We need a small magnet-coupled rodless air slide for builders of bench assembly and test machines. They shuttle a gripper, a sensor or a small workpiece between two positions and don't have room for a rod sticking out. It should come with its own guide, adjustable end stops and a switch at each end. Stroke is 230 mm. Level, it carries 1.8 kg centred on the carriage, at up to 400 mm/s into the stops. Upright, it lifts 1 kg at 0.55 MPa. The coupling must hold at least 19.6 N. With the full load, the carriage shouldn't sag more than 0.2 mm at mid-stroke.

Keep it within 360 mm long, 70 wide and 30 high, loose leads aside, and under 600 g. It bolts to a flat machine bed, from above or from below. The load goes on four M4 threads on a 25 mm square. Air is clean, dry and unoiled, 0.18 to 0.7 MPa, and the empty slide has to move at the low end; proof is 1.05 MPa. Both ports are M5 x 0.8 and at the same end, because the hoses come from one side. The stops need an M8 x 1 thread, so customers can swap in a miniature shock absorber. Switches feed 24 V NPN inputs, and should fit on either side of the slide. Ambient is -10 to 60 °C.

We expect 3,000 a year and want the works cost near 95 euros. We have our own turning, milling, grinding and sawing, plus an assembly bench. Regular suppliers cover castings, sheet metal, mouldings, pressings, extrusions, forgings, fasteners, heat treatment and plating, so choose whatever suits.

**Design reasoning**

**What the loads ask for**

The hardest duty for the air is upright. The 1 kg load and about 0.115 kg of carriage and piston weigh about 11 N. A 6 mm bore has 28.3 mm² and gives 15.6 N at 0.55 MPa, which leaves 4.6 N for friction. At 0.7 MPa it pushes with 19.8 N, and at 0.18 MPa with 5.1 N.

The hardest duty for the structure is the stop. 1.915 kg at 0.4 m/s carries ½ × 1.915 × 0.4² = 0.153 J.

For sag, all that moves weighs 18.8 N, or at most 9.4 N on each of two guides.

**Choosing bore, guide and air return**

| Choice | Taken | Alternative | Why it loses |
|---|---|---|---|
| Bore | 6 mm | 5 mm | 19.6 mm² × 0.55 MPa = 10.8 N, less than the weight alone |
| | | 8 mm | pushes with 35 N at 0.7 MPa, far past the 19.6 N that the coupling must hold |
| Guide | two 8 mm shafts beside the tube | the tube as main guide, one rod against turning | a centred load sags the 7.6 x 6 tube 0.41 mm |
| Shaft size | 8 mm | 6 mm | sags 0.30 mm |
| Bearings | sintered bronze bushes | ball bushes, 15 x 24 | two in line need a carriage at least 48 mm long and hardened shafts, and cost more |
| Return air | through one guide shaft | pipe along the outside | adds a pipe and two sealed joints |

The sags are FL³/48EI over the 272 mm between the plates, with pinned ends. For the chosen shafts that is 9.4 × 272³ / (48 × 205,000 × 196) = 0.10 mm.

The shafts lie 32 mm apart and 8 mm above the base, with the tube between them at 17 mm. That leaves room for the stop bolt above one shaft, at 20 mm.

**Pulling through the tube wall**

Each stack has four 3 mm magnets between five 1.5 mm yokes, 19.5 mm in all. Like poles meet at the three middle yokes, so the flux leaves through the tube wall. The outer stack is poled against the inner. The tube is 304 stainless because a magnetic wall would short the flux. Its 0.8 mm wall sees 1.05 × 3 / 0.8 = 3.9 MPa at proof pressure. I estimate that the coupling lets go at about 45 N.

The outer stack rides on the tube in two acetal rings, inside an aluminium sleeve with 0.25 mm of radial float in the carriage. The shafts can then sag without loading the tube. Spacers and circlips pass the thrust to the carriage. They set its length: 33 mm between spacers, plus 3.5 mm at each end, makes 40 mm.

**A piston that cannot scrape**

Two wear rings, 5.94 mm across, guide the piston. A U-cup sits outboard of each. The brass noses are 5.4 mm, so they stay over 0.2 mm off the bore when the piston cocks. With the stacks in line, the piston ends 1 mm short of the tube seat's floor. Under pressure it leads the carriage slightly and may touch in a hard stop, so a slot in its nose keeps the air way open. The stops act on the carriage, so the magnets don't have to stop the load.

**Holding the frame without a fight**

The solid shaft is 276 mm long, seats 2 mm into each plate and sets the gap. The tube is 0.3 mm short of its seats. The hollow shaft screws into the thick plate and slides through the thin one, where a slit clamp grips it last. Nothing is forced to length twice.

Air for the far end enters the hollow shaft, crosses the thick plate by drillings and reaches the tube. At 400 mm/s the narrowest way, 2.3 mm, carries 28.3 × 400 / 4.15 = 2.7 m/s, so the small drillings cost little pressure.

**Stopping 1.8 kg**

Each M8 x 1 bolt carries a urethane pad, 6.5 mm across and 3 mm thick, standing 1 mm proud of the plate. With a modulus of 80 MPa its stiffness is 80 × 33.2 / 3 = 885 N/mm. The 0.153 J, with 19.8 N of air still pushing, squeezes it 0.61 mm, at 885 × 0.61 = 540 N. At half that modulus it gives 0.88 mm, still short of the plate.

**How each piece is made**

| Pieces | Material | Process, and what it asks |
|---|---|---|
| End plates | 6061-T6 | milled from flat bar, three seats in one set-up; in steel, their 28 cm³ would add about 145 g and break the mass limit |
| Carriage | 6061-T6 | extruded to a constant section, sawn, bored in one clamping |
| Switch rail | 6063-T6 | extruded, sawn, slotted at the ends |
| Tube | 304 | precision tube with a finished bore, cut and ground outside |
| Shafts | C45 | turned ends, centreless ground, hard-chromed; the hollow one starts as tube |
| Stop bolts | 42CrMo4 | cold headed, thread-rolled, hardened |
| Lock nuts | C10C | cold headed, tapped |
| Stop tips | TPU | injection moulded |
| Yokes, spacers | DC01 | stamped rings |
| Sleeve | 6061-T6 | turned from tube |
| Wear rings | acetal | turned in one chucking |
| Piston shaft, ends | 304, brass C360 | turned |

The cost aim decides three of these: plain bushes over ball bushes, a carriage profile over a milled block, and headed stop bolts and nuts over turned ones at 6,000 a year.

**Bought parts, air and leads**

Magnets, bushes, seals, circlips, balls, screws, switches and plugs are bought. One swivel elbow for 4 mm hose goes in the plate's port, turned down 25° to clear the stop bolt. The shaft's port is left for the customer's fitting. The switches clamp in a rail on the side, and both plates are tapped for it on both sides. The carriage has a switch magnet on each side. Both leads stay on the frame, so no cable moves.

**Assembly and service**

1. Press the balls into the thick plate, lay in its O-rings, and fit both shafts and the tube.
2. Build the piston, grease it and push it in.
3. Press the bushes into the carriage and size each pair in line to 8.03 mm. Load the outer stack, then slide the carriage on until the magnets couple.
4. Lay the O-ring in the thin plate, fit the plate on a flat table, tighten the shaft screw, then close the clamp.
5. Fit stops, elbow, rail and switches. Test for leaks, starting pressure and breakaway force: the coupling must hold 30 N.

Grease is meant to last for life, since the air brings no oil; whether it does is to be tested. If the coupling breaks away, pushing the carriage to the end where the piston stands resets it.

**Check against the brief**

| Target | Verdict |
|---|---|
| Stroke 230 mm | met: 272 between plates − 40 of carriage − 2 × 1 of pad |
| 1.8 kg at 400 mm/s | pad meets it by calculation, giving 0.61 of its 1 mm; speed and life to be tested |
| 1 kg upright at 0.55 MPa | to be tested; I estimate 13.9 to 15.5 N needed of 15.6 N |
| Coupling 19.6 N | to be tested, at 30 N on every slide; about 45 N estimated |
| Sag 0.2 mm | met, 0.10 mm calculated at mid-stroke, or 0.16 mm with all the bush play |
| 360 x 70 x 30 mm | met, about 324 x 60 x 27 over elbow, stops and switch screws |
| 600 g | met, about 500 g estimated without leads |
| Bed mounting | met: M3 from above or M4 from below, 282 x 16 mm apart |
| Load threads, M5 ports at one end, M8 x 1 stops | met: four M4 on a 25 mm square, both ports at the thin plate, stops that screw in by at least 4 mm |
| 24 V NPN switches, either side | met: NPN, 4.5 to 28 V; rail threads and magnets on both sides |
| Moves empty at 0.18 MPa | to be tested; 1.8 to 2.9 N of drag estimated against 5.1 N |
| 0.7 MPa, proof 1.05 MPa | tube stress is low, 3.9 MPa against a yield of about 205 MPa; the elbow is rated at 1 MPa, so its maker has to confirm the proof pressure; leaks to be tested |
| -10 to 60 °C | magnets are rated to 80 °C, but opposed poles weaken them sooner, so their loss at 60 °C has to be worked out; the slide is to be tested |
| 3,000 a year | processes chosen for it |
| 95 euros | not costed; bushes, profile and headed parts serve it, but prices and shop times must be added up before release |

These are the weak spots. The first and the last stay open. The bench test guards against the second, and the instructions for upright use deal with the third, except for the sinking that is still to be tested:

- The upright rating has little margin, 0.1 N at the high estimate. U-cups and scrapers with a lighter grip must widen it, or the buyer must agree to more pressure or less load, which is still to be asked.
- A coupling that only just holds 19.6 N can slip at 0.7 MPa against a blocked carriage, where the piston pushes with 19.8 N. Upright, that drops the load, so the breakaway test on the bench asks every slide for 30 N, just above the 1.05 × 28.3 = 29.7 N at proof pressure.
- There is no brake, so an upright load comes down when the air is vented. The instructions say so and have whoever builds it in upright fit a pilot-operated check valve close to the port that feeds the tube's lower end, then prop the load and let the trapped air out before service. The valve takes some pressure to open, so they ask for the 0.55 MPa at the slide's port, past the valve. How far the load still sinks on the trapped air has to be tested before release.
- The stop sits 15 mm off centre. Its blow twists the carriage and puts 540 × 15 / 32 / 2 = 127 N sideways on each bush, about 2 MPa. A tall load tips it as well: if the moving mass is centred 20 mm above the stop, that adds 540 × 20 / 32 / 2 = 169 N vertically on each bush. Together that is 211 N, or 3.3 MPa. How tall a load the bushes can bear has to be worked out from their maker's ratings before release.

design.py (build123d, millimetres) builds the pieces and their assembly, and ends with product, the parts list, where each made piece names the folder of its shop programs.

FILE: design.py
"""Magnet-coupled rodless air slide: 6 bore, 230 stroke, plain-bearing guide, two end switches."""
from math import cos, pi, radians, sin, tan

from build123d import *


# Axis
STROKE, BORE = 230, 6
CARRIAGE_X = -25  # the carriage, from mid-stroke
TUBE_Z, SHAFT_Y, SHAFT_Z, STOP_Y, STOP_Z = 17, 16, 8, 15, 20
CARRIAGE_L, STOP_PROUD = 40, 1
HALF_GAP = (STROKE + CARRIAGE_L) / 2 + STOP_PROUD
WORK_MPA, MOST_MPA, PROOF_MPA = 0.5, 0.7, 1.05  # mounted upright, it lifts 1 kg at 0.55 MPa
COUPLING_N, PAYLOAD_KG, SPEED = 19.6, 1.8, 400  # least breakaway force, level load, top speed

# Threads as (diameter, pitch, tap drill); edge breaks; drill point
M1_6, M3, M4, M5 = (1.6, 0.35, 1.25), (3, 0.5, 2.5), (4, 0.7, 3.3), (5, 0.8, 4.2)
M6_FINE, M8_FINE = (6, 0.75, 5.25), (8, 1, 7)
EDGE, TAP_EDGE, POINT = 0.3, 0.1, 140

# Tube and guide shafts
TUBE_D, SHAFT_D = 7.6, 8
TUBE_SEAT_D, TUBE_SEAT, TUBE_END_PLAY = 7.7, 4, 0.3
TUBE_L = 2 * (HALF_GAP + TUBE_SEAT) - TUBE_END_PLAY
SEAL_LEAD, SEAL_LEAD_R = 0.7, 0.25  # lead-ins for the seals
SHAFT_PLAY, SHAFT_SEAT, SHAFT_LEAD = 0.05, 2, 0.4  # the chrome takes 0.02 of the play
SHAFT_R = (SHAFT_D - SHAFT_PLAY) / 2
SOLID_L = 2 * (HALF_GAP + SHAFT_SEAT)
SHAFT_TAP, SHAFT_DRILL = 8, 10.5
AIRWAY_D, PORT_TAP, PORT_DRILL = 2.5, 6, 8  # the front shaft is hollow and has the second M5 x 0.8 port in its end
SPIGOT_L, NECK_D, NECK_L = 7.7, 5, 1.2  # its threaded spigot takes 2 N m, and its shoulder bears that with 125 MPa
FLATS_AF, FLATS_L = 7, 3  # spanner flats

# End plates
PLATE_W, PLATE_H, THIN_T, THICK_T = 50, 26, 10, 16
MOUNT_X, MOUNT_Y, MOUNT_D, MOUNT_BORE_D, MOUNT_BORE = 5, 8, 3.5, 6.5, 3  # for M3 cap screws from above
MOUNT_TAP = 6.5  # M4 from below
HEAD_BORE_D, HEAD_BORE, M4_CLEAR = 7.5, 4.4, 4.5
SLIT_W, CLAMP_Z = 0.8, 16.5
CLAMP_TAP, CLAMP_DRILL = 17.6, 18.7  # from the front face
RAIL_Z, THIN_RAIL_X, THICK_RAIL_X = 8, 5, 7  # both sides of each plate are tapped for the rail
RAIL_TAP, RAIL_DRILL, RAIL_THROUGH = 3.8, 4.6, 6.5
CORD, GLAND_DEEP, GLAND_AT, GLAND_W = 1, 0.8, 1.2, 1.4  # O-ring grooves round the tube's ends and the hollow shaft
TUBE_GLAND_D, SHAFT_GLAND_D = TUBE_D + 2 * GLAND_DEEP, SHAFT_D + 2 * GLAND_DEEP
HOLLOW_SEAT = GLAND_AT + GLAND_W + SEAL_LEAD
HOLLOW_L = 2 * HALF_GAP + THIN_T + HOLLOW_SEAT
SPIGOT_TAP, SPIGOT_DRILL = 9, 10.3  # from the seat's floor
PASSAGE_X, RISER_BALL = 12, 2.5  # a ball closes the riser in the thick plate's top
RISER_D, RISER_L, RISER_SEAT, FEED_D, BALL_GRIP = 2.3, 10.5, 3, 2.3, 0.05
SLANT_Y, SLANT_ANGLE, SLANT_D, SLANT_BALL = -22, 45, 2.8, 3  # drilling from below, through the shaft's pocket to the riser
SLANT_SPOT_D, SLANT_SPOT, SLANT_SEAT = 3.3, 2, 5.5
SLANT_L = -SLANT_Y / cos(radians(SLANT_ANGLE))
SLANT_WAY = Vector(0, cos(radians(SLANT_ANGLE)), sin(radians(SLANT_ANGLE)))

# Carriage
CARRIAGE_W, TOP_W, TOP_Z, UNDER_Z = 46, 38, 27, 1
TOP_BEVEL, LOW_BEVEL, UNDER_W = 3, 5, 40
CHANNEL_MOUTH, CHANNEL_W, CHANNEL_Z = 21, 15, 6
LOAD_PITCH = 25  # load face: four M4
LOAD_TAP, LOAD_DRILL = 6, 8
COUPLING_D = 17
CLIP_D, CLIP_W, CLIP_EDGE, CLIP_T = 17.8, 1.1, 1.5, 1  # grooves and rings to DIN 472
CLIP_BAND, CLIP_OFFSET, CLIP_LUG_D, CLIP_EYE_D, CLIP_LUG_R, CLIP_GAP = 1.6, 0.5, 3.4, 1.7, 6.6, 50
BUSH_D = 11  # H7 seats for sintered bushes to ISO 2795
BUSH_L, BUSH_GRIP = 8, 0.04
BUSH_BORE = 8.03  # as fitted: a burnishing mandrel sizes each pair in line after pressing, to 0.06 of play on the chromed shaft
TRIGGER_Y, TRIGGER_Z, TRIGGER_HOLE_D = 20, 16, 4.1
TRIGGER_D, TRIGGER_L = 4, 5  # a switch magnet at mid-length on each side
TRIGGER_HOLE = (CARRIAGE_L + TRIGGER_L) / 2

# Coupling: like poles face each other across each yoke, and the outer stack is poled against the inner.
# It lets go at about 45 N, three times the working thrust.
MAGNETS, MAGNET_T, YOKE_T = 4, 3, 1.5
INNER_OD, INNER_ID, OUTER_OD, OUTER_ID = 5.5, 2.1, 14, 8.3  # the yokes clear the tube with all play taken up to one side
POLE_PITCH = MAGNET_T + YOKE_T
HALF_STACK = (MAGNETS * POLE_PITCH + YOKE_T) / 2
SPACER_OD, SPACER_ID, SPACER_T = 16.8, 8.6, 1
SPACER_X = CARRIAGE_L / 2 - CLIP_EDGE - CLIP_T - SPACER_T
SLEEVE_OD, SLEEVE_ID = 16.5, 14.2  # the sleeve floats, so that the shafts take the load
SLEEVE_END_PLAY = 0.5  # room for the stack's scatter; the scrapers' heels take it up
SLEEVE_L = 2 * SPACER_X - SLEEVE_END_PLAY
OUTER_RING_OD, OUTER_RING_ID = 14.1, 7.7
OUTER_RING_L = SLEEVE_L / 2 - HALF_STACK
SCRAPER_D, SCRAPER_T, SCRAPER_SEAT, SCRAPER_HEEL_D = 11, 2, 1.5, 9.4
SCRAPER_LIP, SCRAPER_RISE, SCRAPER_GRIP = 0.3, 1.2, 0.2

# Piston: it ends 1 short of the tube seat's floor when the carriage is on a stop
PISTON_D, OVERTRAVEL = 5.7, 1
NOSE_D, NOSE_EDGE = 5.4, 0.1  # the overhanging noses stay 0.2 off the bore when the piston cocks on its wear rings
END_L = CARRIAGE_L / 2 + STOP_PROUD + TUBE_SEAT - OVERTRAVEL - HALF_STACK
INNER_RING_OD, INNER_RING_ID, INNER_RING_L = 5.94, 4, 2.9
RING_SEAT_D, RING_SEAT_L = 3.98, 3
SEAL_ROOT_D, SEAL_AT, SEAL_W = 3, 8.5, 2.5  # the standard groove of a 6 x 3 x 2 pneumatic U-cup, beyond the thread
CUP_L, CUP_HEEL, CUP_HEEL_ID, CUP_LIP_OD, CUP_LIP_ID = 2, 1.2, 3.2, 6.5, 2.8  # one cup on each end, lips outward, drawn free
CUP_LIP_ROOT, CUP_LIP_T, CUP_LEAD = 0.5, 0.4, 0.15
WAIST_D, WAIST_AT, WAIST_L = 4, 4.5, 1.5  # holds grease, and is too narrow to take a cup by mistake
SLOT_W, SLOT_DEEP = 1, 1  # takes a screwdriver, and lets air behind the piston
ROD_D, ROD_ENTERS, ROD_STUD, ROD_THREAD = 2, 7, 4.4, 3.5  # its studs take 0.1 N m
END_PILOT, PILOT_LEAD, END_TAP, END_DRILL = 4, 0.2, 7.8, 8.6  # an H7 pilot bore ahead of the thread centres each end on the shaft's h9 shank
ROD_L = 2 * (HALF_STACK + ROD_ENTERS)

# Stops: M8 x 1, the thread of a miniature shock absorber; the slim lock nuts take 1.7 N m
STOP_L, STOP_LEAD, SOCKET_AF, NUT_AF, NUT_T = 23, 0.7, 4, 10, 4.5
TIP_D, TIP_T = 6.5, 3  # urethane of 55 Shore D: full load at top speed squeezes it 0.6, and the carriage stays 0.4 off the plate
SOCKET_DEEP, STEM_D, STEM_L, STEM_HOLE, STEM_GRIP = 4, 4, 2.9, 3, 0.1  # the stem all but fills its pocket, and backs the pad's middle
BARB_D, BARB_AT, STEM_END_D = 4.3, 1, 3.2  # a barb keeps the tip in the bolt
TIP_ROOM_D, TIP_ROOM = 8.4, TIP_T - STOP_PROUD  # the thread is cut back, so that the tip can bulge

# Switch rail
RAIL_H, RAIL_T, RAIL_OVER = 10, 5.5, 4
RAIL_FLOOR, RAIL_ROOM_W, RAIL_ROOM_T, RAIL_SLOT = 2, 6.2, 2.2, 3.4  # slot for M3 square nuts to DIN 562
RAIL_NOTCH = 13  # open slot in the floor at each end
RAIL_ACCESS_W, RAIL_ACCESS = 6.2, 8  # the lips are cut back for the screw heads
RAIL_SCREWS = (-HALF_GAP - THIN_RAIL_X, HALF_GAP + THICK_RAIL_X)
RAIL_L = RAIL_SCREWS[1] - RAIL_SCREWS[0] + 2 * RAIL_OVER
SQUARE_NUT, SQUARE_NUT_T = 5.5, 1.8

# Switches, leads and plugs
SWITCH_XS, SWITCH_L, SWITCH_W = (-119, 106), 22, 8
SWITCH_Z = RAIL_Z + RAIL_H / 2
RELIEF_D, RELIEF_TIP_D, RELIEF_L, LEAD_D = 6.5, 5, 7, 3.4
TAB_X, TAB_W, TAB_T, TAB_HOLE_D = 17, 8, 2, 3.2
LAMP_X, LAMP_D = 7, 2.5
BOOT_D, BOOT_L, PLUG_L, PLUG_W, PLUG_H = 6.5, 11, 13, 9.5, 6.5
COLLAR_D, COLLAR_L = 8.5, 3.5
RIB_AT, RIB_W, RIB_PROUD = 5, 0.8, 0.5  # rib across the plug, from its nose
EAR_L, EAR_T, EAR_OUT, EAR_H, EAR_PAST = 9, 1, 1.5, 4, 2
PIN_PITCH, PIN_W, PLUG_WALL, PLUG_MOUTH = 2.5, 0.64, 0.8, 7
TIE_W, TIE_T, TIE_HEAD, BUNDLE_R, BUNDLE_D = 2.5, 1, 3.5, 3, 8.5
# Places on the leads as (x, y, z, heading, dip), with a roll for ties and plugs
COIL_TIES = [(-66, 43, 10, 32, -12, 120), (151, 45, 10, 64, 13, 80), (125, 61, 14, 239, -36, 80)]
PLUGS = [(-52, 52, 6, 36, 0, 50), (152.5, 53, 12, 98, 3, 0)]
LEFT_CROWNS = [(-84, 68, 19, 211, 32), (-79, 64, 21, 186, 33), (-83, 66, 4, 227, 10), (-79, 72, 10, 197, 11)]  # the far side of each turn
LEFT_BOWS, RIGHT_BOWS = (19, 25, 22, 22, 19, 14, 25, 23), (21, 27, 26, 22, 20, 18, 15, 21)  # how wide each half turn swings
LEAD_TIE_AT = 0.7  # share of the way from the right switch to its coil

# Push-in elbow: M5 x 0.8 to 4 tube
ELBOW_AF, ELBOW_HEX, ELBOW_D, ELBOW_BACK, ELBOW_REACH, ELBOW_DROOP = 8, 6, 9.5, 3, 9, 25
STUD_L, STUD_COLLAR_D = 7, 7.5
ELBOW_BLOCK_W, ELBOW_AXIS, BUTTON_D, BUTTON_T = 7, 12, 8.5, 1
ELBOW_THREAD, ELBOW_BORE, HOSE_D, SWIVEL_D, SWIVEL_L = 3.5, 2.5, 4, 5.5, 5
GASKET_D, GASKET_T, GASKET_FREE = 7.8, 0.5, 0.6

X, Y, Z = Vector(1, 0, 0), Vector(0, 1, 0), Vector(0, 0, 1)
ON_BASE = (Align.CENTER, Align.CENTER, Align.MIN)


def point_length(d):
    """Length of a drill's point."""
    return d / 2 / tan(radians(POINT / 2))


def half_section(points, plane=Plane.XZ):
    """A sketch of (radius, height) corners, to be revolved."""
    with BuildSketch(plane) as section:
        Polygon(*points, align=None)
    return section.sketch


def hole(at, way, d, depth, pointed=False, mouth=0.0):
    """Cuts a round hole into the piece being built, flat or pointed at the bottom, its mouth chamfered."""
    r, axis = d / 2, Plane(at, z_dir=way)
    rim = [(r + mouth, 0), (r, mouth)] if mouth else [(r, 0)]
    section = half_section([(0, 0), *rim, (r, depth), (0, depth + pointed * point_length(d))], Plane(at, axis.x_dir, -axis.y_dir))
    revolve(section, Axis(at, way), mode=Mode.SUBTRACT)


def tapped(at, way, thread, depth, drilled):
    """Cuts a tapped hole into the piece being built."""
    hole(at, way, thread[2], drilled, pointed=True)
    hole(at, way, thread[0], depth, mouth=TAP_EDGE)


def hexagon_rim(af, z0, z1):
    """Corners (radius, height) of the cones that chamfer a hexagon."""
    r, out = 0.48 * af, 0.12 * af
    drop = out * tan(radians(30))
    return [(r, z0), (r + out, z0 + drop), (r + out, z1 - drop), (r, z1)]


def hexagon(af, z0, z1):
    """Adds a hexagon with chamfered corners to an empty piece."""
    with BuildSketch(Plane.XY.offset(z0)) as flats:
        RegularPolygon(af / 2, 6, major_radius=False)
    extrude(flats.sketch, z1 - z0)
    revolve(half_section([(0, z0), *hexagon_rim(af, z0, z1), (0, z1)]), Axis.Z, mode=Mode.INTERSECT)


def ring(od, bore, length, edge=0.0):
    with BuildPart() as piece:
        with BuildSketch():
            Circle(od / 2)
            Circle(bore / 2, mode=Mode.SUBTRACT)
        extrude(amount=length)
        if edge:
            chamfer(piece.edges().filter_by(GeomType.CIRCLE), edge)
    return piece.part


def end_plate(thickness, side, rail_x):
    """What both plates share. The inner face is x = 0, and the plate lies toward side."""
    out = X * side
    with BuildPart() as plate:
        with BuildSketch(Plane.YZ):
            Rectangle(PLATE_W, PLATE_H, align=(Align.CENTER, Align.MIN))
        extrude(amount=side * thickness)
        chamfer(plate.edges(), EDGE)
        # Tube seat and its O-ring groove
        hole((0, 0, TUBE_Z), out, TUBE_SEAT_D, TUBE_SEAT, mouth=EDGE)
        hole((side * GLAND_AT, 0, TUBE_Z), out, TUBE_GLAND_D, GLAND_W)
        # Seat and screw of the solid shaft
        hole((0, SHAFT_Y, SHAFT_Z), out, SHAFT_D, SHAFT_SEAT, mouth=EDGE)
        with Locations(Plane((side * thickness, SHAFT_Y, SHAFT_Z), z_dir=out)):
            CounterBoreHole(M4_CLEAR / 2, HEAD_BORE_D / 2, HEAD_BORE, thickness)
        # Stop bolt thread
        hole((0, STOP_Y, STOP_Z), out, M8_FINE[0], thickness)
        hole((0, STOP_Y, STOP_Z), out, TIP_ROOM_D, TIP_ROOM)
        # Mounting holes and rail screws
        for hand in (-1, 1):
            with Locations((side * MOUNT_X, hand * MOUNT_Y, PLATE_H)):
                CounterBoreHole(MOUNT_D / 2, MOUNT_BORE_D / 2, MOUNT_BORE, PLATE_H)
            hole((side * MOUNT_X, hand * MOUNT_Y, 0), Z, M4[0], MOUNT_TAP)
            tapped((side * rail_x, hand * PLATE_W / 2, RAIL_Z), Y * -hand, M3, RAIL_TAP, RAIL_DRILL)
    return plate.part


def make_thin_plate():
    clamp = (-THIN_T / 2, -PLATE_W / 2, CLAMP_Z)
    with BuildPart() as plate:
        add(end_plate(THIN_T, -1, THIN_RAIL_X))
        # M5 x 0.8 air port, in line with the tube
        hole((-THIN_T, 0, TUBE_Z), X, M5[0], THIN_T - TUBE_SEAT)
        # Slit clamp round the hollow shaft
        hole((0, -SHAFT_Y, SHAFT_Z), -X, SHAFT_D, THIN_T, mouth=EDGE)
        hole((-THIN_RAIL_X, -PLATE_W / 2, RAIL_Z), Y, M3[0], RAIL_THROUGH)
        with Locations((-THIN_T / 2, -SHAFT_Y, SHAFT_Z)):
            Box(THIN_T, SLIT_W, PLATE_H, align=ON_BASE, mode=Mode.SUBTRACT)
        tapped(clamp, Y, M4, CLAMP_TAP, CLAMP_DRILL)
        with Locations(Plane(clamp, z_dir=-Y)):
            CounterBoreHole(M4_CLEAR / 2, HEAD_BORE_D / 2, HEAD_BORE, PLATE_W / 2 - SHAFT_Y)
    return plate.part


def make_thick_plate():
    shaft, slant, riser = Vector(0, -SHAFT_Y, SHAFT_Z), Vector(PASSAGE_X, SLANT_Y, 0), (PASSAGE_X, 0, PLATE_H)
    with BuildPart() as plate:
        add(end_plate(THICK_T, 1, THICK_RAIL_X))
        # Seat, O-ring groove and thread for the hollow shaft, whose shoulder bears on the seat's floor
        hole(shaft, X, SHAFT_D, HOLLOW_SEAT, mouth=EDGE)
        hole(shaft + X * GLAND_AT, X, SHAFT_GLAND_D, GLAND_W)
        tapped(shaft + X * HOLLOW_SEAT, X, M6_FINE, SPIGOT_TAP, SPIGOT_DRILL)
        # Air way from that shaft to the tube's far end
        hole(slant - SLANT_WAY * SLANT_SPOT, SLANT_WAY, SLANT_SPOT_D, 2 * SLANT_SPOT)
        hole(slant, SLANT_WAY, SLANT_BALL - BALL_GRIP, SLANT_SEAT)
        hole(slant, SLANT_WAY, SLANT_D, SLANT_L, pointed=True)
        hole(riser, -Z, RISER_BALL - BALL_GRIP, RISER_SEAT)
        hole(riser, -Z, RISER_D, RISER_L, pointed=True)
        hole((0, 0, TUBE_Z), X, FEED_D, PASSAGE_X + EDGE, pointed=True)
    return plate.part


def carriage_outline():
    """Corners (y, z) of the extruded section."""
    half = [(CHANNEL_W / 2, CHANNEL_Z), (CHANNEL_MOUTH / 2, UNDER_Z), (UNDER_W / 2, UNDER_Z),
            (CARRIAGE_W / 2, UNDER_Z + LOW_BEVEL), (CARRIAGE_W / 2, TOP_Z - TOP_BEVEL), (TOP_W / 2, TOP_Z)]
    return half + [(-y, z) for y, z in reversed(half)]


def make_carriage():
    end = CARRIAGE_L / 2
    with BuildPart() as carriage:
        with BuildSketch(Plane.YZ):
            Polygon(*carriage_outline(), align=None)
        extrude(amount=end, both=True)
        chamfer(carriage.faces().filter_by(Axis.X).edges(), EDGE)
        for side in (-1, 1):
            hole((side * end, 0, TUBE_Z), X * -side, COUPLING_D, CARRIAGE_L, mouth=EDGE)
            hole((side * (end - CLIP_EDGE), 0, TUBE_Z), X * -side, CLIP_D, CLIP_W)
            for y in (-SHAFT_Y, SHAFT_Y):
                hole((side * end, y, SHAFT_Z), X * -side, BUSH_D, CARRIAGE_L, mouth=EDGE)
            hole((end, side * TRIGGER_Y, TRIGGER_Z), -X, TRIGGER_HOLE_D, TRIGGER_HOLE, pointed=True, mouth=EDGE)
        for place in GridLocations(LOAD_PITCH, LOAD_PITCH, 2, 2).local_locations:
            tapped(place.position + Z * TOP_Z, -Z, M4, LOAD_TAP, LOAD_DRILL)
    return carriage.part


def make_tube():
    inner, outer = BORE / 2, TUBE_D / 2
    end = [(inner, SEAL_LEAD), (inner + SEAL_LEAD_R, 0), (outer - SEAL_LEAD_R, 0), (outer, SEAL_LEAD)]
    with BuildPart() as tube:
        revolve(half_section(end + [(r, TUBE_L - z) for r, z in reversed(end)]), Axis.Z)
    return tube.part


def make_solid_shaft():
    with BuildPart() as shaft:
        Cylinder(SHAFT_R, SOLID_L, align=ON_BASE)
        chamfer(shaft.edges().filter_by(GeomType.CIRCLE), SHAFT_LEAD)
        tapped((0, 0, 0), Z, M4, SHAFT_TAP, SHAFT_DRILL)
        tapped((0, 0, SOLID_L), -Z, M4, SHAFT_TAP, SHAFT_DRILL)
    return shaft.part


def make_hollow_shaft():
    with BuildPart() as shaft:
        revolve(half_section([(0, 0), (SHAFT_R, 0), (SHAFT_R, HOLLOW_L - SEAL_LEAD), (SHAFT_R - SEAL_LEAD_R, HOLLOW_L), (0, HOLLOW_L)]), Axis.Z)
        chamfer(shaft.edges().sort_by(Axis.Z)[0], EDGE)
        with Locations((0, 0, HOLLOW_L)):
            Cylinder(NECK_D / 2, NECK_L, align=ON_BASE)
        with Locations((0, 0, HOLLOW_L + NECK_L)):
            Cylinder(M6_FINE[0] / 2, SPIGOT_L - NECK_L, align=ON_BASE)
        chamfer(shaft.edges().sort_by(Axis.Z)[-1], SHAFT_LEAD)
        hole((0, 0, 0), Z, AIRWAY_D, HOLLOW_L + SPIGOT_L)
        tapped((0, 0, 0), Z, M5, PORT_TAP, PORT_DRILL)
        with GridLocations(0, FLATS_AF + SHAFT_D, 1, 2):
            Box(SHAFT_D, SHAFT_D, FLATS_L, align=ON_BASE, mode=Mode.SUBTRACT)
    return shaft.part


def make_sleeve():
    return ring(SLEEVE_OD, SLEEVE_ID, SLEEVE_L, EDGE)


def make_spacer():
    return ring(SPACER_OD, SPACER_ID, SPACER_T)


def make_outer_yoke():
    return ring(OUTER_OD, OUTER_ID, YOKE_T)


def make_inner_yoke():
    return ring(INNER_OD, INNER_ID, YOKE_T)


def make_outer_wear_ring():
    with BuildPart() as wear:
        Cylinder(OUTER_RING_OD / 2, OUTER_RING_L, align=ON_BASE)
        chamfer(wear.edges().sort_by(Axis.Z)[-1], EDGE)
        with Locations((0, 0, OUTER_RING_L)):
            CounterBoreHole(OUTER_RING_ID / 2, SCRAPER_D / 2, SCRAPER_SEAT)
    return wear.part


def make_inner_wear_ring():
    return ring(INNER_RING_OD, INNER_RING_ID, INNER_RING_L)


def make_piston_shaft():
    with BuildPart() as shaft:
        Cylinder(M1_6[0] / 2, ROD_L, align=ON_BASE)
        chamfer(shaft.edges().filter_by(GeomType.CIRCLE), EDGE)
        with Locations((0, 0, ROD_STUD)):
            Cylinder(ROD_D / 2, ROD_L - 2 * ROD_STUD, align=ON_BASE)
    return shaft.part


def make_piston_end():
    with BuildPart() as end:
        Cylinder(RING_SEAT_D / 2, RING_SEAT_L, align=ON_BASE)
        with Locations((0, 0, RING_SEAT_L)):
            Cylinder(PISTON_D / 2, SEAL_AT - RING_SEAT_L, align=ON_BASE)
        with Locations((0, 0, SEAL_AT)):
            Cylinder(NOSE_D / 2, END_L - SEAL_AT, align=ON_BASE)
        chamfer(end.edges().sort_by(Axis.Z)[-1], NOSE_EDGE)
        chamfer(end.edges().sort_by(Axis.Z)[0], EDGE)
        for root, at, width in ((SEAL_ROOT_D, SEAL_AT, SEAL_W), (WAIST_D, WAIST_AT, WAIST_L)):
            with BuildSketch(Plane.XY.offset(at)):
                Circle(BORE / 2)
                Circle(root / 2, mode=Mode.SUBTRACT)
            extrude(amount=width, mode=Mode.SUBTRACT)
        tapped((0, 0, 0), Z, M1_6, END_TAP, END_DRILL)
        hole((0, 0, 0), Z, ROD_D, END_PILOT, mouth=PILOT_LEAD)
        with Locations((0, 0, END_L - SLOT_DEEP)):
            Box(BORE, SLOT_W, SLOT_DEEP, align=ON_BASE, mode=Mode.SUBTRACT)
    return end.part


def make_stop_bolt():
    with BuildPart() as bolt:
        Cylinder(M8_FINE[0] / 2, STOP_L, align=ON_BASE)
        chamfer(bolt.edges().filter_by(GeomType.CIRCLE), STOP_LEAD)
        with BuildSketch(Plane.XY.offset(STOP_L)):
            RegularPolygon(SOCKET_AF / 2, 6, major_radius=False)
        extrude(amount=-SOCKET_DEEP, mode=Mode.SUBTRACT)
        hole((0, 0, 0), Z, STEM_D, STEM_HOLE)
    return bolt.part


def make_lock_nut():
    with BuildPart() as nut:
        hexagon(NUT_AF, 0, NUT_T)
        Hole(M8_FINE[0] / 2)
    return nut.part


def make_stop_tip():
    with BuildPart() as tip:
        with BuildSketch():
            Circle(TIP_D / 2)
        extrude(amount=-TIP_T)
        fillet(tip.edges().sort_by(Axis.Z)[0], TIP_T / 4)
        stem = (STEM_D + STEM_GRIP) / 2
        revolve(half_section([(0, 0), (stem, 0), (stem, BARB_AT - EDGE), (BARB_D / 2, BARB_AT), (BARB_D / 2, BARB_AT + EDGE), (STEM_END_D / 2, STEM_L), (0, STEM_L)]), Axis.Z)
    return tip.part


def rail_outline():
    """Corners (y, z) of the extruded section; its back is y = 0."""
    lip = RAIL_FLOOR + RAIL_ROOM_T
    half = [(RAIL_FLOOR, RAIL_ROOM_W / 2), (lip, RAIL_ROOM_W / 2), (lip, RAIL_SLOT / 2), (RAIL_T, RAIL_SLOT / 2),
            (RAIL_T, RAIL_H / 2 - EDGE), (RAIL_T - EDGE, RAIL_H / 2), (EDGE, RAIL_H / 2), (0, RAIL_H / 2 - EDGE)]
    return half + [(y, -z) for y, z in reversed(half)]


def make_switch_rail():
    with BuildPart() as rail:
        with BuildSketch(Plane.YZ):
            Polygon(*rail_outline(), align=None)
        extrude(amount=RAIL_L / 2, both=True)
        for length, width, start in ((RAIL_NOTCH, RAIL_SLOT, 0), (RAIL_ACCESS, RAIL_ACCESS_W, RAIL_FLOOR)):
            with BuildSketch(Plane.XZ.offset(-start)):
                with GridLocations(RAIL_L, 0, 2, 1):
                    SlotOverall(2 * length, width)
            extrude(amount=-RAIL_T, mode=Mode.SUBTRACT)
    return rail.part


# Bought pieces


def make_cap_screw(length, d=4, head_d=7, head_h=4, key=3):
    with BuildPart() as screw:
        Cylinder(head_d / 2, head_h, align=ON_BASE)
        with Locations((0, 0, -length)):
            Cylinder(d / 2, length, align=ON_BASE)
        ends = screw.edges().filter_by(GeomType.CIRCLE).sort_by(Axis.Z)
        chamfer([ends[0], ends[-1]], d / 10)
        with BuildSketch(Plane.XY.offset(head_h)):
            RegularPolygon(key / 2, 6, major_radius=False)
        extrude(amount=-0.55 * d, mode=Mode.SUBTRACT)
    return screw.part


def make_rail_screw(length=5, d=3, head_d=5.7, head_h=1.65, rim=0.3, crown_d=2.8, key=2):
    with BuildPart() as screw:
        with BuildSketch(Plane.XZ):
            with BuildLine():
                Polyline((crown_d / 2, head_h), (0, head_h), (0, -length), (d / 2 - EDGE, -length), (d / 2, EDGE - length), (d / 2, 0), (head_d / 2, 0), (head_d / 2, rim))
                RadiusArc((crown_d / 2, head_h), (head_d / 2, rim), d)
            make_face()
        revolve(axis=Axis.Z)
        with BuildSketch(Plane.XY.offset(head_h)):
            RegularPolygon(key / 2, 6, major_radius=False)
        extrude(amount=-key / 2, mode=Mode.SUBTRACT)
    return screw.part


def make_switch_screw(length=5, d=3, head_d=5.6, head_h=2.4):
    with BuildPart() as screw:
        Cylinder(head_d / 2, head_h, align=ON_BASE)
        fillet(screw.edges().sort_by(Axis.Z)[-1], head_h / 2)
        with Locations((0, 0, -length)):
            Cylinder(d / 2, length, align=ON_BASE)
        chamfer(screw.edges().sort_by(Axis.Z)[0], EDGE)
        with BuildSketch(Plane.XY.offset(head_h)):
            Rectangle(d, d / 5)
            Rectangle(d / 5, d)
        extrude(amount=-head_h / 2, mode=Mode.SUBTRACT)
    return screw.part


def make_square_nut():
    with BuildPart() as nut:
        Box(SQUARE_NUT, SQUARE_NUT, SQUARE_NUT_T, align=ON_BASE)
        Hole(M3[0] / 2)
    return nut.part


def make_guide_bush():
    return ring(BUSH_D + BUSH_GRIP, BUSH_BORE, BUSH_L, EDGE)


def make_o_ring(bore):
    with BuildPart() as seal:
        Torus((bore + CORD) / 2, CORD / 2)
    return seal.part


def make_piston_seal():
    """U-cup with its heel on z = 0."""
    inner, outer, inner_lip, outer_lip = CUP_HEEL_ID / 2, PISTON_D / 2, CUP_LIP_ID / 2, CUP_LIP_OD / 2
    with BuildPart() as cup:
        revolve(half_section([(inner, 0), (outer, 0), (outer, CUP_HEEL), (outer_lip, CUP_L - CUP_LEAD), (outer_lip - CUP_LEAD, CUP_L),
                              (outer_lip - CUP_LIP_T, CUP_L), (outer - CUP_LIP_ROOT, CUP_HEEL), (inner + CUP_LIP_ROOT, CUP_HEEL),
                              (inner_lip + CUP_LIP_T, CUP_L), (inner_lip + CUP_LEAD, CUP_L), (inner_lip, CUP_L - CUP_LEAD), (inner, CUP_HEEL)]), Axis.Z)
    return cup.part


def make_ball(d):
    with BuildPart() as ball:
        Sphere(d / 2)
    return ball.part


def make_switch_magnet():
    with BuildPart() as magnet:
        Cylinder(TRIGGER_D / 2, TRIGGER_L, align=ON_BASE)
        chamfer(magnet.edges().filter_by(GeomType.CIRCLE), TRIGGER_D / 20)
    return magnet.part


def make_scraper():
    lip, heel, outer = (TUBE_D - SCRAPER_GRIP) / 2, SCRAPER_HEEL_D / 2, (SCRAPER_D + SCRAPER_GRIP) / 2
    with BuildPart() as scraper:
        revolve(half_section([(heel, 0), (outer, 0), (outer, SCRAPER_T), (heel, SCRAPER_T), (heel, 2 * SCRAPER_LIP),
                              (lip, SCRAPER_RISE + SCRAPER_LIP), (lip, SCRAPER_RISE)]), Axis.Z)
    return scraper.part


def make_retaining_ring():
    with BuildPart() as clip:
        with BuildSketch():
            Circle(CLIP_D / 2)
            with Locations((CLIP_OFFSET, 0)):
                Circle(CLIP_D / 2 - CLIP_BAND, mode=Mode.SUBTRACT)
            spread = CLIP_D * tan(radians(CLIP_GAP / 2))
            Polygon((0, 0), (CLIP_D, -spread), (CLIP_D, spread), align=None, mode=Mode.SUBTRACT)
            with PolarLocations(CLIP_LUG_R, 2, -CLIP_GAP / 2, 2 * CLIP_GAP):
                Circle(CLIP_LUG_D / 2)
                Circle(CLIP_EYE_D / 2, mode=Mode.SUBTRACT)
        extrude(amount=CLIP_T)
    return clip.part


def make_switch():
    """Potted switch. It lies on the rail's top, and its tab hangs down over the slot."""
    with BuildPart() as switch:
        Box(SWITCH_L, SWITCH_W, SWITCH_W, align=Align.MIN)
        fillet(switch.edges(), EDGE)
        with BuildSketch(Plane.XZ.offset(-RAIL_T)):
            with Locations((TAB_X, 0)):
                SlotCenterPoint((0, -RAIL_H / 4), (0, -RAIL_H / 2), TAB_W)
            with Locations((TAB_X, -RAIL_H / 2)):
                Circle(TAB_HOLE_D / 2, mode=Mode.SUBTRACT)
        extrude(amount=-TAB_T)
        with Locations(Plane((SWITCH_L, SWITCH_W / 2, SWITCH_W / 2), z_dir=X)):
            Cylinder(RELIEF_D / 2, RELIEF_L / 2, align=ON_BASE)
            Cylinder(RELIEF_TIP_D / 2, RELIEF_L, align=ON_BASE)
        hole((LAMP_X, SWITCH_W, SWITCH_W / 2), -Y, LAMP_D, EDGE)
    return switch.part


def make_plug():
    """Three-pole latching plug along x, from the end of its shrunk-on boot."""
    nose = BOOT_L + PLUG_L
    with BuildPart() as plug:
        with BuildSketch(Plane.YZ):
            Circle(BOOT_D / 2)
        extrude(amount=BOOT_L)
        chamfer(plug.edges().sort_by(Axis.X)[0], (BOOT_D - LEAD_D) / 3)
        with BuildSketch(Plane.YZ.offset(BOOT_L)):
            Circle(COLLAR_D / 2)
        extrude(amount=-COLLAR_L)
        with BuildSketch(Plane.YZ.offset(BOOT_L)):
            RectangleRounded(PLUG_W, PLUG_H + EDGE, PLUG_WALL)
        extrude(amount=PLUG_L)
        with BuildSketch(Plane.YZ.offset(nose - RIB_AT)):
            RectangleRounded(PLUG_W, PLUG_H + EDGE + 2 * RIB_PROUD, PLUG_WALL)
        extrude(amount=-RIB_W)
        with BuildSketch() as ears:
            root, tip, side = nose + EAR_PAST - EAR_L, nose + EAR_PAST, PLUG_W / 2
            Polygon((root - EAR_OUT, side), (root + EAR_OUT, side), (root + EAR_OUT, side + EAR_OUT - EAR_T), (tip, side + EAR_OUT - EAR_T),
                    (tip, side + EAR_OUT), (root, side + EAR_OUT), align=None)
            mirror(about=Plane.XZ)
        extrude(ears.sketch, EAR_H / 2, both=True)
        with Locations((nose - PLUG_MOUTH / 2, 0, PLUG_H / 2)):
            Box(PIN_PITCH, PIN_PITCH, EAR_OUT, align=ON_BASE)
        with BuildSketch(Plane.YZ.offset(nose)):
            Rectangle(PLUG_W - 2 * PLUG_WALL, PLUG_H - 2 * PLUG_WALL)
            with GridLocations(PIN_PITCH, 0, 3, 1):
                Rectangle(PIN_W, PIN_W, mode=Mode.SUBTRACT)
        extrude(amount=-PLUG_MOUTH, mode=Mode.SUBTRACT)
        hole((0, 0, 0), X, LEAD_D, BOOT_L)
    return plug.part


def make_cable_tie(bundle_d):
    with BuildPart() as tie:
        with BuildSketch(Plane.YZ):
            Circle(bundle_d / 2 + TIE_T)
            Circle(bundle_d / 2, mode=Mode.SUBTRACT)
        extrude(amount=TIE_W / 2, both=True)
        with BuildSketch(Plane.XY.offset(bundle_d / 2 + EDGE)):
            RectangleRounded(TIE_HEAD, TIE_HEAD, TIE_T / 2)
        extrude(amount=TIE_HEAD - TIE_T / 2)
    return tie.part


def make_elbow_stud():
    with BuildPart() as stud:
        hexagon(ELBOW_AF, 0, ELBOW_HEX)
        with Locations((0, 0, -ELBOW_THREAD)):
            Cylinder(M5[0] / 2, ELBOW_THREAD, align=ON_BASE)
        with Locations((0, 0, ELBOW_HEX)):
            Cylinder(STUD_COLLAR_D / 2, STUD_L - ELBOW_HEX, align=ON_BASE)
        with Locations((0, 0, STUD_L)):
            CounterBoreHole(ELBOW_BORE / 2, SWIVEL_D / 2, SWIVEL_L)
    return stud.part


def make_elbow_body():
    barrel = Plane((0, 0, ELBOW_AXIS), z_dir=Y)
    with BuildPart() as body:
        with Locations((0, 0, ELBOW_AXIS)):
            Box(ELBOW_BLOCK_W, 2 * ELBOW_BACK, BUTTON_D)
        fillet(body.edges(), BUTTON_T)
        with Locations(barrel.offset(BUTTON_T)):
            Cylinder(ELBOW_D / 2, ELBOW_REACH - BUTTON_T, align=ON_BASE)
        with Locations((0, 0, STUD_L)):
            Cylinder(ELBOW_AF / 2 - EDGE, 2 * BUTTON_T, align=ON_BASE)
        with Locations((0, 0, STUD_L - SWIVEL_L)):
            Cylinder(SWIVEL_D / 2, SWIVEL_L, align=ON_BASE)
        # Release button
        with Locations(barrel.offset(ELBOW_REACH)):
            Cylinder(HOSE_D / 2 + BUTTON_T, BUTTON_T, align=ON_BASE)
        with Locations(barrel.offset(ELBOW_REACH + BUTTON_T)):
            Cylinder(BUTTON_D / 2, BUTTON_T, align=ON_BASE)
        mouth = ELBOW_REACH + 2 * BUTTON_T
        hole((0, mouth, ELBOW_AXIS), -Y, HOSE_D, mouth + ELBOW_BACK / 2)
        hole((0, 0, 0), Z, ELBOW_BORE, ELBOW_AXIS)
    return body.part


# Places


def along(x, y=0.0, z=TUBE_Z, way=1):
    """Lays a round piece's z along the slide, toward way."""
    return Location((x, y, z), (0, 90 * way, 0))


def across(x, y, z, way=1):
    """Lays a round piece's z across the slide, toward way."""
    return Location((x, y, z), (-90 * way, 0, 0))


def lying(x, y, z, heading, dip, roll=0):
    return Pos(x, y, z) * Rot(0, 0, heading) * Rot(0, dip, 0) * Rot(roll, 0, 0)


def in_tie(tie, strand):
    """Place of one of the five strands in a tie."""
    return lying(*tie[:5], strand * 360 / 5) * Pos(0, 0, BUNDLE_R)


def lead_spans(switch_x, coil, bows, plug):
    """The curves of a switch's lead: to its coil, round it by half turns, and on through the plug's boot."""
    start = Pos(switch_x + SWITCH_L + RELIEF_L, (PLATE_W + SWITCH_W) / 2, SWITCH_Z + SWITCH_W / 2)
    stops = [place.x_axis for place in (start, *coil, lying(*plug), lying(*plug) * Pos(BOOT_L, 0, 0))]
    spans = []
    for a, b, bow in zip(stops, stops[1:], (0, *bows, 0, 0)):
        bow = bow or (b.position - a.position).length / 3
        spans.append(Edge.make_bezier(a.position, a.position + a.direction * bow, b.position - b.direction * bow, b.position))
    return spans


def lead(spans):
    stops = [(spans[0], 0)]
    for span in spans:
        steps = max(round(span.length / (3 * LEAD_D)), 1)
        stops += [(span, (k + 1) / steps) for k in range(steps)]
    return {"d": LEAD_D, "finish": "#8f8d86 plastic", "through": [["frame", list(span @ t), list(span % t)] for span, t in stops]}


def copies(name, count):
    return [f"{name}-{k + 1}" for k in range(count)]


def put(names, way, travel):
    return {"put": [names] if isinstance(names, str) else names, "from": list(way), "travel": travel}


def stacked(kind, travel):
    """Steps that thread yokes and magnets on in turn."""
    return [put(f"{kind} {('yoke', 'magnet')[k % 2]}-{k // 2 + 1}", X, travel) for k in range(2 * MAGNETS + 1)]

if __name__ == "__main__":
    SIDES = (-1, 1)
    LEFT, RIGHT, BACK = -HALF_GAP - THIN_T, HALF_GAP + THICK_T, PLATE_W / 2
    yoke_xs = [CARRIAGE_X - HALF_STACK + k * POLE_PITCH for k in range(MAGNETS + 1)]
    stop_places = [along(s * (HALF_GAP - STOP_PROUD + TIP_T), STOP_Y, STOP_Z, s) for s in SIDES]
    elbow_place = along(LEFT - GASKET_T, way=-1) * Rot(0, 0, ELBOW_DROOP)
    slant_mouth = Vector(HALF_GAP + PASSAGE_X, SLANT_Y, 0)
    left_coil = [p for strand, crown in zip((0, 1, 4, 3), LEFT_CROWNS) for p in (in_tie(COIL_TIES[0], strand), lying(*crown))]
    right_coil = [in_tie(tie, strand) for strand in (1, 2, 3, 4) for tie in COIL_TIES[1:]]
    left_lead = lead_spans(SWITCH_XS[0], [*left_coil, in_tie(COIL_TIES[0], 2)], LEFT_BOWS, PLUGS[0])
    right_lead = lead_spans(SWITCH_XS[1], [*right_coil, in_tie(COIL_TIES[1], 0)], RIGHT_BOWS, PLUGS[1])
    tie_way = right_lead[0] % LEAD_TIE_AT
    tie_place = Location(Plane(right_lead[0] @ LEAD_TIE_AT, tie_way, tie_way.cross(Z)))

    bush, spacer, clip, scraper = make_guide_bush(), make_spacer(), make_retaining_ring(), make_scraper()
    outer_yoke, outer_magnet, outer_wear = make_outer_yoke(), ring(OUTER_OD, OUTER_ID, MAGNET_T), make_outer_wear_ring()
    inner_yoke, inner_magnet, inner_wear = make_inner_yoke(), ring(INNER_OD, INNER_ID, MAGNET_T), make_inner_wear_ring()
    piston_end, piston_seal, trigger, tube_gasket = make_piston_end(), make_piston_seal(), make_switch_magnet(), make_o_ring(7.5)
    stop_bolt, stop_tip, lock_nut, short_screw = make_stop_bolt(), make_stop_tip(), make_lock_nut(), make_cap_screw(10)
    switch, switch_screw, square_nut, rail_screw = make_switch(), make_switch_screw(), make_square_nut(), make_rail_screw()
    plug, coil_tie = make_plug(), make_cable_tie(BUNDLE_D)

    assembly = Compound(children=[
        Location((HALF_GAP, 0, 0)) * make_thick_plate(),  # Thick plate-1
        Location((-HALF_GAP, 0, 0)) * make_thin_plate(),  # Thin plate-1
        along(-TUBE_L / 2) * make_tube(),  # Cylinder tube-1
        along(-SOLID_L / 2, SHAFT_Y, SHAFT_Z) * make_solid_shaft(),  # Solid shaft-1
        along(LEFT, -SHAFT_Y, SHAFT_Z) * Rot(0, 0, 90) * make_hollow_shaft(),  # Hollow shaft-1
        *[along(s * (HALF_GAP + GLAND_AT + GLAND_W / 2)) * tube_gasket for s in SIDES],  # Tube O-ring
        along(HALF_GAP + GLAND_AT + GLAND_W / 2, -SHAFT_Y, SHAFT_Z) * make_o_ring(SHAFT_D),  # Shaft O-ring-1
        Location((HALF_GAP + PASSAGE_X, 0, PLATE_H - RISER_BALL / 2)) * make_ball(RISER_BALL),  # Top ball-1
        Location(slant_mouth + SLANT_WAY * (SLANT_SPOT + SLANT_BALL / 2)) * make_ball(SLANT_BALL),  # Bottom ball-1
        along(RIGHT - HEAD_BORE, SHAFT_Y, SHAFT_Z) * make_cap_screw(16),  # Long screw-1
        along(LEFT + HEAD_BORE, SHAFT_Y, SHAFT_Z, -1) * short_screw,  # Short screw-1
        across(LEFT + THIN_T / 2, HEAD_BORE - BACK, CLAMP_Z, -1) * short_screw,  # Short screw-2
        *[place * stop_bolt for place in stop_places],  # Stop bolt
        *[place * stop_tip for place in stop_places],  # Stop tip
        *[along(x, STOP_Y, STOP_Z, s) * Rot(0, 0, 90) * lock_nut for s, x in zip(SIDES, (LEFT, RIGHT))],  # Lock nut
        along(LEFT - GASKET_T) * ring(GASKET_D, M5[0], GASKET_FREE),  # Elbow gasket-1
        elbow_place * make_elbow_stud(),  # Elbow stud-1
        elbow_place * make_elbow_body(),  # Elbow body-1

        Location((CARRIAGE_X, 0, 0)) * make_carriage(),  # Carriage-1
        *[along(CARRIAGE_X + s * CARRIAGE_L / 2, y, SHAFT_Z, -s) * bush for s in SIDES for y in (-SHAFT_Y, SHAFT_Y)],  # Guide bush
        *[along(CARRIAGE_X - TRIGGER_L / 2, s * TRIGGER_Y, TRIGGER_Z) * trigger for s in SIDES],  # Switch magnet
        along(CARRIAGE_X - SLEEVE_L / 2) * make_sleeve(),  # Sleeve-1
        *[along(x) * outer_yoke for x in yoke_xs],  # Outer yoke
        *[along(x + YOKE_T) * outer_magnet for x in yoke_xs[:-1]],  # Outer magnet
        *[along(CARRIAGE_X + s * HALF_STACK, way=s) * outer_wear for s in SIDES],  # Outer wear ring
        *[along(CARRIAGE_X + s * (SLEEVE_L / 2 - SCRAPER_SEAT), way=s) * scraper for s in SIDES],  # Scraper
        *[along(CARRIAGE_X + s * SPACER_X, way=s) * spacer for s in SIDES],  # Spacer
        *[along(CARRIAGE_X + s * (SPACER_X + SPACER_T), way=s) * clip for s in SIDES],  # Retaining ring

        along(CARRIAGE_X - ROD_L / 2) * make_piston_shaft(),  # Piston shaft-1
        *[along(x) * inner_yoke for x in yoke_xs],  # Inner yoke
        *[along(x + YOKE_T) * inner_magnet for x in yoke_xs[:-1]],  # Inner magnet
        *[along(CARRIAGE_X + s * HALF_STACK, way=s) * piston_end for s in SIDES],  # Piston end
        *[along(CARRIAGE_X + s * (HALF_STACK + RING_SEAT_L), way=-s) * inner_wear for s in SIDES],  # Inner wear ring
        *[along(CARRIAGE_X + s * (HALF_STACK + SEAL_AT), way=s) * piston_seal for s in SIDES],  # Piston seal

        Location((sum(RAIL_SCREWS) / 2, BACK, RAIL_Z)) * make_switch_rail(),  # Switch rail-1
        *[across(x, BACK + RAIL_FLOOR, RAIL_Z) * rail_screw for x in RAIL_SCREWS],  # Rail screw
        *[Location((x, BACK, SWITCH_Z)) * switch for x in SWITCH_XS],  # Switch
        *[across(x + TAB_X, BACK + RAIL_FLOOR + RAIL_ROOM_T, RAIL_Z, -1) * square_nut for x in SWITCH_XS],  # Square nut
        *[across(x + TAB_X, BACK + RAIL_T + TAB_T, RAIL_Z) * switch_screw for x in SWITCH_XS],  # Switch screw
        *[lying(*place) * plug for place in PLUGS],  # Plug
        *[lying(*place) * coil_tie for place in COIL_TIES],  # Coil tie
        lying(*PLUGS[0]) * Pos(BOOT_L / 2, 0, 0) * Rot(-120, 0, 0) * make_cable_tie(BOOT_D),  # Boot tie-1
        tie_place * make_cable_tie(LEAD_D),  # Lead tie-1
    ])

    ALUMINIUM, PROFILE, STEEL, BLACK = "aluminium 6061-T6", "aluminium 6063-T6", "steel DC01", "black plastic"
    ELBOW = "push-in elbow fitting M5 x 0.8 for 4 mm tube, 1 MPa"
    NBR = {"material": "rubber NBR", "finish": "black rubber"}
    HOME, FAR = -STROKE / 2 - CARRIAGE_X, STROKE / 2 - CARRIAGE_X

    def thread(size, start, end, male=False):
        return {"male": male, "d": size[0], "pitch": size[1], "from": list(start), "to": list(end)}

    def stop_thread(start, end):
        return thread(M8_FINE, (start, STOP_Y, STOP_Z), (end, STOP_Y, STOP_Z))

    product = {
        "name": "Magnet-coupled rodless air slide, 6 bore x 230 stroke",
        "yearly": 3000,
        "pieces": {
            "Thick plate": {"folder": "thick_plate", "material": ALUMINIUM, "finish": "aluminium",
                            "threads": [stop_thread(TIP_ROOM, THICK_T), thread(M6_FINE, (HOLLOW_SEAT, -SHAFT_Y, SHAFT_Z), (HOLLOW_SEAT + SPIGOT_TAP, -SHAFT_Y, SHAFT_Z))]},
            "Thin plate": {"folder": "thin_plate", "material": ALUMINIUM, "finish": "aluminium", "threads": [stop_thread(-TIP_ROOM, -THIN_T)]},
            "Cylinder tube": {"folder": "tube", "material": "stainless steel 304", "finish": "stainless steel"},  # mandrel-drawn cylinder tube, its bore H9 and burnished to Ra 0.4
            "Solid shaft": {"folder": "solid_shaft", "material": "steel C45", "finish": "chrome"},
            "Hollow shaft": {"folder": "hollow_shaft", "material": "steel C45", "finish": "chrome",
                             "threads": [thread(M6_FINE, Z * (HOLLOW_L + NECK_L), Z * (HOLLOW_L + SPIGOT_L), True)]},
            "Stop bolt": {"folder": "stop_bolt", "material": "alloy steel 42CrMo4", "finish": "nickel", "threads": [thread(M8_FINE, Z * 0, Z * STOP_L, True)]},
            "Lock nut": {"folder": "lock_nut", "material": "cold-heading steel C10C", "finish": "nickel", "threads": [thread(M8_FINE, Z * 0, Z * NUT_T)]},
            "Stop tip": {"folder": "stop_tip", "material": "TPU", "finish": "#5a2c16 plastic"},
            "Carriage": {"folder": "carriage", "material": ALUMINIUM, "finish": "aluminium"},
            "Sleeve": {"folder": "sleeve", "material": ALUMINIUM, "finish": "aluminium"},
            "Outer yoke": {"folder": "outer_yoke", "material": STEEL, "finish": "zinc steel"},
            "Outer wear ring": {"folder": "outer_wear_ring", "material": "acetal (POM)", "finish": BLACK},
            "Spacer": {"folder": "spacer", "material": STEEL, "finish": "blackened steel"},
            "Piston shaft": {"folder": "piston_shaft", "material": "stainless steel 304", "finish": "stainless steel",
                             "threads": [thread(M1_6, Z * 0, Z * ROD_THREAD, True), thread(M1_6, Z * (ROD_L - ROD_THREAD), Z * ROD_L, True)]},
            "Inner yoke": {"folder": "inner_yoke", "material": STEEL, "finish": "zinc steel"},
            "Piston end": {"folder": "piston_end", "material": "brass C360", "finish": "brass", "threads": [thread(M1_6, Z * END_PILOT, Z * END_TAP)]},
            "Inner wear ring": {"folder": "inner_wear_ring", "material": "acetal (POM)", "finish": BLACK},
            "Switch rail": {"folder": "switch_rail", "material": PROFILE, "finish": "aluminium"},
            # The magnet maker grinds these to size from sintered NdFeB
            "Outer magnet": {"bought": f"NdFeB N48 ring magnet {OUTER_OD} x {OUTER_ID} x {MAGNET_T}, axial, to 80 C", "material": "steel", "finish": "nickel", "grams": 2.2},
            "Inner magnet": {"bought": f"NdFeB N48 ring magnet {INNER_OD} x {INNER_ID} x {MAGNET_T}, axial, to 80 C", "material": "steel", "finish": "nickel", "grams": 0.45},
            "Guide bush": {"bought": f"oil-impregnated sintered bronze bush ISO 2795 {SHAFT_D} x {BUSH_D} x {BUSH_L}, bore E7", "material": "sintered bronze", "finish": "bronze", "grams": 2.4},
            "Switch magnet": {"bought": "MAGNET 4x5"},
            "Tube O-ring": {"bought": "ORING 7.5x1", **NBR},
            "Shaft O-ring": {"bought": f"ORING {SHAFT_D}x{CORD}", **NBR},
            "Piston seal": {"bought": f"NBR pneumatic U-cup lip seal {BORE} x {SEAL_ROOT_D} x {CUP_L}, 1.6 MPa", "grams": 0.04, **NBR},
            "Scraper": {"bought": "NBR wiper ring 7.6 x 11 x 2", "grams": 0.1, **NBR},
            "Retaining ring": {"bought": "internal circlip DIN 472 17 x 1", "material": "spring steel", "finish": "blackened steel", "grams": 0.7, "flexible": True},
            "Top ball": {"bought": "BALL 2.5"},
            "Bottom ball": {"bought": "BALL 3"},
            "Long screw": {"bought": "ISO4762 M4x16", "finish": "nickel"},
            "Short screw": {"bought": "ISO4762 M4x10", "finish": "nickel"},
            "Rail screw": {"bought": "ISO7380 M3x5"},
            "Switch screw": {"bought": "ISO7045 M3x5"},
            "Square nut": {"bought": "square nut DIN 562 M3", "material": "steel", "finish": "zinc steel", "grams": 0.3, "threads": [thread(M3, Z * 0, Z * SQUARE_NUT_T)]},
            "Elbow stud": {"bought": ELBOW, "material": "brass", "finish": "nickel", "grams": 3, "threads": [thread(M5, Z * 0, Z * -ELBOW_THREAD, True)]},
            "Elbow body": {"bought": ELBOW, "material": "PBT-GF30", "finish": BLACK, "grams": 1.5},
            "Elbow gasket": {"bought": "NBR sealing washer for M5 fittings", "grams": 0.05, **NBR},  # its steel core, which limits the squeeze, is not drawn
            "Switch": {"bought": "solid-state cylinder sensor switch, 3-wire NPN, 4.5 to 28 V 40 mA, IP67, with lamp", "material": "PBT-GF30", "finish": BLACK, "grams": 4},
            "Plug": {"bought": "3-pole latching cable plug, 2.5 pitch, 3 A, with boot", "material": "PA6", "finish": BLACK, "grams": 1.5},
            "Coil tie": {"bought": "nylon cable tie 2.5 x 100, natural", "material": "PA6", "finish": "#c4c6c0 plastic", "grams": 0.2},
            "Boot tie": {"bought": "nylon cable tie 2.5 x 100, black", "material": "PA6", "finish": BLACK, "grams": 0.12},
            "Lead tie": {"bought": "nylon cable tie 2.5 x 80, black", "material": "PA6", "finish": BLACK, "grams": 0.08},
        },
        "bodies": {
            "frame": ["Thick plate-1"],
            "carriage": ["Carriage-1", "Sleeve-1", *copies("Guide bush", 4), *copies("Switch magnet", 2), *copies("Outer yoke", MAGNETS + 1),
                         *copies("Outer magnet", MAGNETS), *copies("Outer wear ring", 2), *copies("Scraper", 2), *copies("Spacer", 2), *copies("Retaining ring", 2)],
            "piston": ["Piston shaft-1", *copies("Piston seal", 2), *copies("Inner yoke", MAGNETS + 1), *copies("Inner magnet", MAGNETS), *copies("Piston end", 2), *copies("Inner wear ring", 2)],
        },
        # Threadlocker secures the piston ends, the spigot, and the shaft, clamp and rail screws; only their threads are listed
        "joins": [
            *[[name, "Carriage-1", "press"] for name in copies("Guide bush", 4)],
            *[[name, "Carriage-1", "glue"] for name in copies("Switch magnet", 2)],
            *[[f"Stop tip-{k}", f"Stop bolt-{k}", "press"] for k in (1, 2)],
            ["Top ball-1", "Thick plate-1", "press"], ["Bottom ball-1", "Thick plate-1", "press"],
            ["Thin plate-1", "Hollow shaft-1", "clamp"],  # closed last, with 1.2 N m
            ["Boot tie-1", "Plug-1", "tie"],
            ["Elbow body-1", "Elbow stud-1", "crimp"],  # the body is captive on the stud as sold, and swivels on it
        ],
        "joints": [
            {"name": "stroke", "type": "slide", "on": "frame", "moves": "carriage", "at": [CARRIAGE_X, 0, TUBE_Z], "axis": [1, 0, 0], "range": [HOME, FAR]},
            {"name": "piston", "type": "slide", "on": "frame", "moves": "piston", "at": [CARRIAGE_X, 0, TUBE_Z], "axis": [1, 0, 0], "range": [HOME, FAR]},
        ],
        # The piston leads, and its magnets draw the carriage through the tube's wall with a lag under 1
        "couples": [{"follows": "piston", "drive": "stroke", "ratio": 1, "between": ["Inner magnet-1", "Outer magnet-1"]}],
        "stops": [{"joint": "stroke", "at": HOME, "between": ["Carriage-1", "Stop tip-1"]}, {"joint": "stroke", "at": FAR, "between": ["Carriage-1", "Stop tip-2"]}],
        "drives": [{"joint": "stroke", "by": ["Cylinder tube-1", "Piston end-1"], "rated": round(WORK_MPA * pi * BORE ** 2 / 4, 1), "peak": COUPLING_N, "speed": SPEED, "brake": False}],
        "tools": [{"on": "Carriage-1", "at": [CARRIAGE_X, 0, TOP_Z], "payload_kg": PAYLOAD_KG}],
        "carries": [{"on": ["Carriage-1"], "newtons": round(PAYLOAD_KG * 9.81, 1)}],
        # Air: 0.18 to 0.7 MPa from the host's 5/2 valve. The elbow feeds the tube's left end, the hollow shaft's port its right end.
        # Supply: 24 V DC from the host, 10 mA a switch and 40 mA of load at most; brown plus, blue minus, black NPN output.
        # Switch-1 reaches the host's home input by the first lead and Plug-1; Switch-2 its end input by the second lead and Plug-2.
        # The slide has no motor, brake or stop button: the host's stop circuit vents the air.
        "cables": [lead(left_lead), lead(right_lead)],
        # Greased for life with lithium-soap grease, NLGI 1: the bore, all seals, the piston's waists, the scrapers, and the room between each pair of bushes
        "order": [
            {"put": ["Thick plate-1"]},
            put("Top ball-1", Z, 10), put("Bottom ball-1", -SLANT_WAY, 10), put("Tube O-ring-2", -X, 10), put("Shaft O-ring-1", -X, 10),
            put("Hollow shaft-1", -X, 20), put("Solid shaft-1", -X, 10), put("Long screw-1", X, 25), put("Cylinder tube-1", -X, 10),
            {"group": "left piston end", "steps": [{"put": ["Piston end-1"]}, put("Piston seal-1", -X, 10), put("Inner wear ring-1", X, 10)]},
            {"group": "right piston end", "steps": [{"put": ["Piston end-2"]}, put("Piston seal-2", X, 10), put("Inner wear ring-2", -X, 10)]},
            {"group": "piston", "steps": [{"put": ["Piston shaft-1"]}, put("@left piston end", -X, 10), *stacked("Inner", 30), put("@right piston end", X, 10)]},
            put("@piston", -X, 160),
            {"group": "left wiper", "steps": [{"put": ["Outer wear ring-1"]}, put("Scraper-1", -X, 10)]},
            {"group": "right wiper", "steps": [{"put": ["Outer wear ring-2"]}, put("Scraper-2", X, 10)]},
            {"group": "carriage", "steps": [
                {"put": ["Carriage-1"]}, put(["Guide bush-1", "Guide bush-2"], -X, 15), put(["Guide bush-3", "Guide bush-4"], X, 15),
                put(copies("Switch magnet", 2), X, 30), put("Retaining ring-1", -X, 10), put("Spacer-1", X, 45), put("Sleeve-1", X, 45),
                put("@left wiper", X, 45), *stacked("Outer", 40), put("@right wiper", X, 20), put("Spacer-2", X, 10), put("Retaining ring-2", X, 10)]},
            put("@carriage", -X, 160),  # it is first pushed to the far end, where the stacks snap centre on centre
            {"group": "port plate", "steps": [{"put": ["Thin plate-1"]}, put("Tube O-ring-1", X, 10)]},
            put("@port plate", -X, 20), put("Short screw-1", -X, 20), put("Short screw-2", -Y, 20),
            {"group": "left stop", "steps": [{"put": ["Stop bolt-1"]}, put("Stop tip-1", X, 10)]},
            {"group": "right stop", "steps": [{"put": ["Stop bolt-2"]}, put("Stop tip-2", -X, 10)]},
            put("@left stop", -X, 20), put("Lock nut-1", -X, 20), put("@right stop", X, 25), put("Lock nut-2", X, 20),
            put("Elbow gasket-1", -X, 25), put(["Elbow stud-1", "Elbow body-1"], -X, 25),
            {"group": "rail", "steps": [{"put": ["Switch rail-1"]}, put("Square nut-1", -X, 55), put("Square nut-2", X, 35)]},
            put("@rail", Y, 15), put(copies("Rail screw", 2), Y, 15), put(copies("Switch", 2), Y, 15), put(copies("Switch screw", 2), Y, 15),
            put(copies("Plug", 2), Z, 30),
            {"put": [*copies("Coil tie", 3), "Boot tie-1", "Lead tie-1"], "in_place": "tied"},
        ],
        "show": [{"move": {"stroke": HOME}, "seconds": 1}, {"move": {"stroke": FAR}, "seconds": 1.5}, {"move": {"stroke": HOME}, "seconds": 1},
                 {"move": {"stroke": FAR}, "seconds": 1}, {"move": {"stroke": 0}, "seconds": 1.5}],
        "spec": {
            "grams": 490,
            "volts": 24,
            "mates": [["Thin plate-1", "M5"], ["Hollow shaft-1", "M5"], ["Carriage-1", "M4"], ["Carriage-1", "holes 25"]],
            "loads": [{"in": "Cylinder tube-1", "bar": 10 * PROOF_MPA}, {"in": "Hollow shaft-1", "bar": 10 * PROOF_MPA}, {"joint": "stroke", "newtons": COUPLING_N}],
            "flows": [
                {"of": "air", "bar": 10 * MOST_MPA, "bore": 2, "in": list((elbow_place * Pos(0, ELBOW_REACH, ELBOW_AXIS)).position), "out": [-HALF_GAP, 0, TUBE_Z]},
                {"of": "air", "bar": 10 * MOST_MPA, "bore": 2, "in": [LEFT + 1, -SHAFT_Y, SHAFT_Z], "out": [HALF_GAP, 0, TUBE_Z]},
            ],
        },
    }
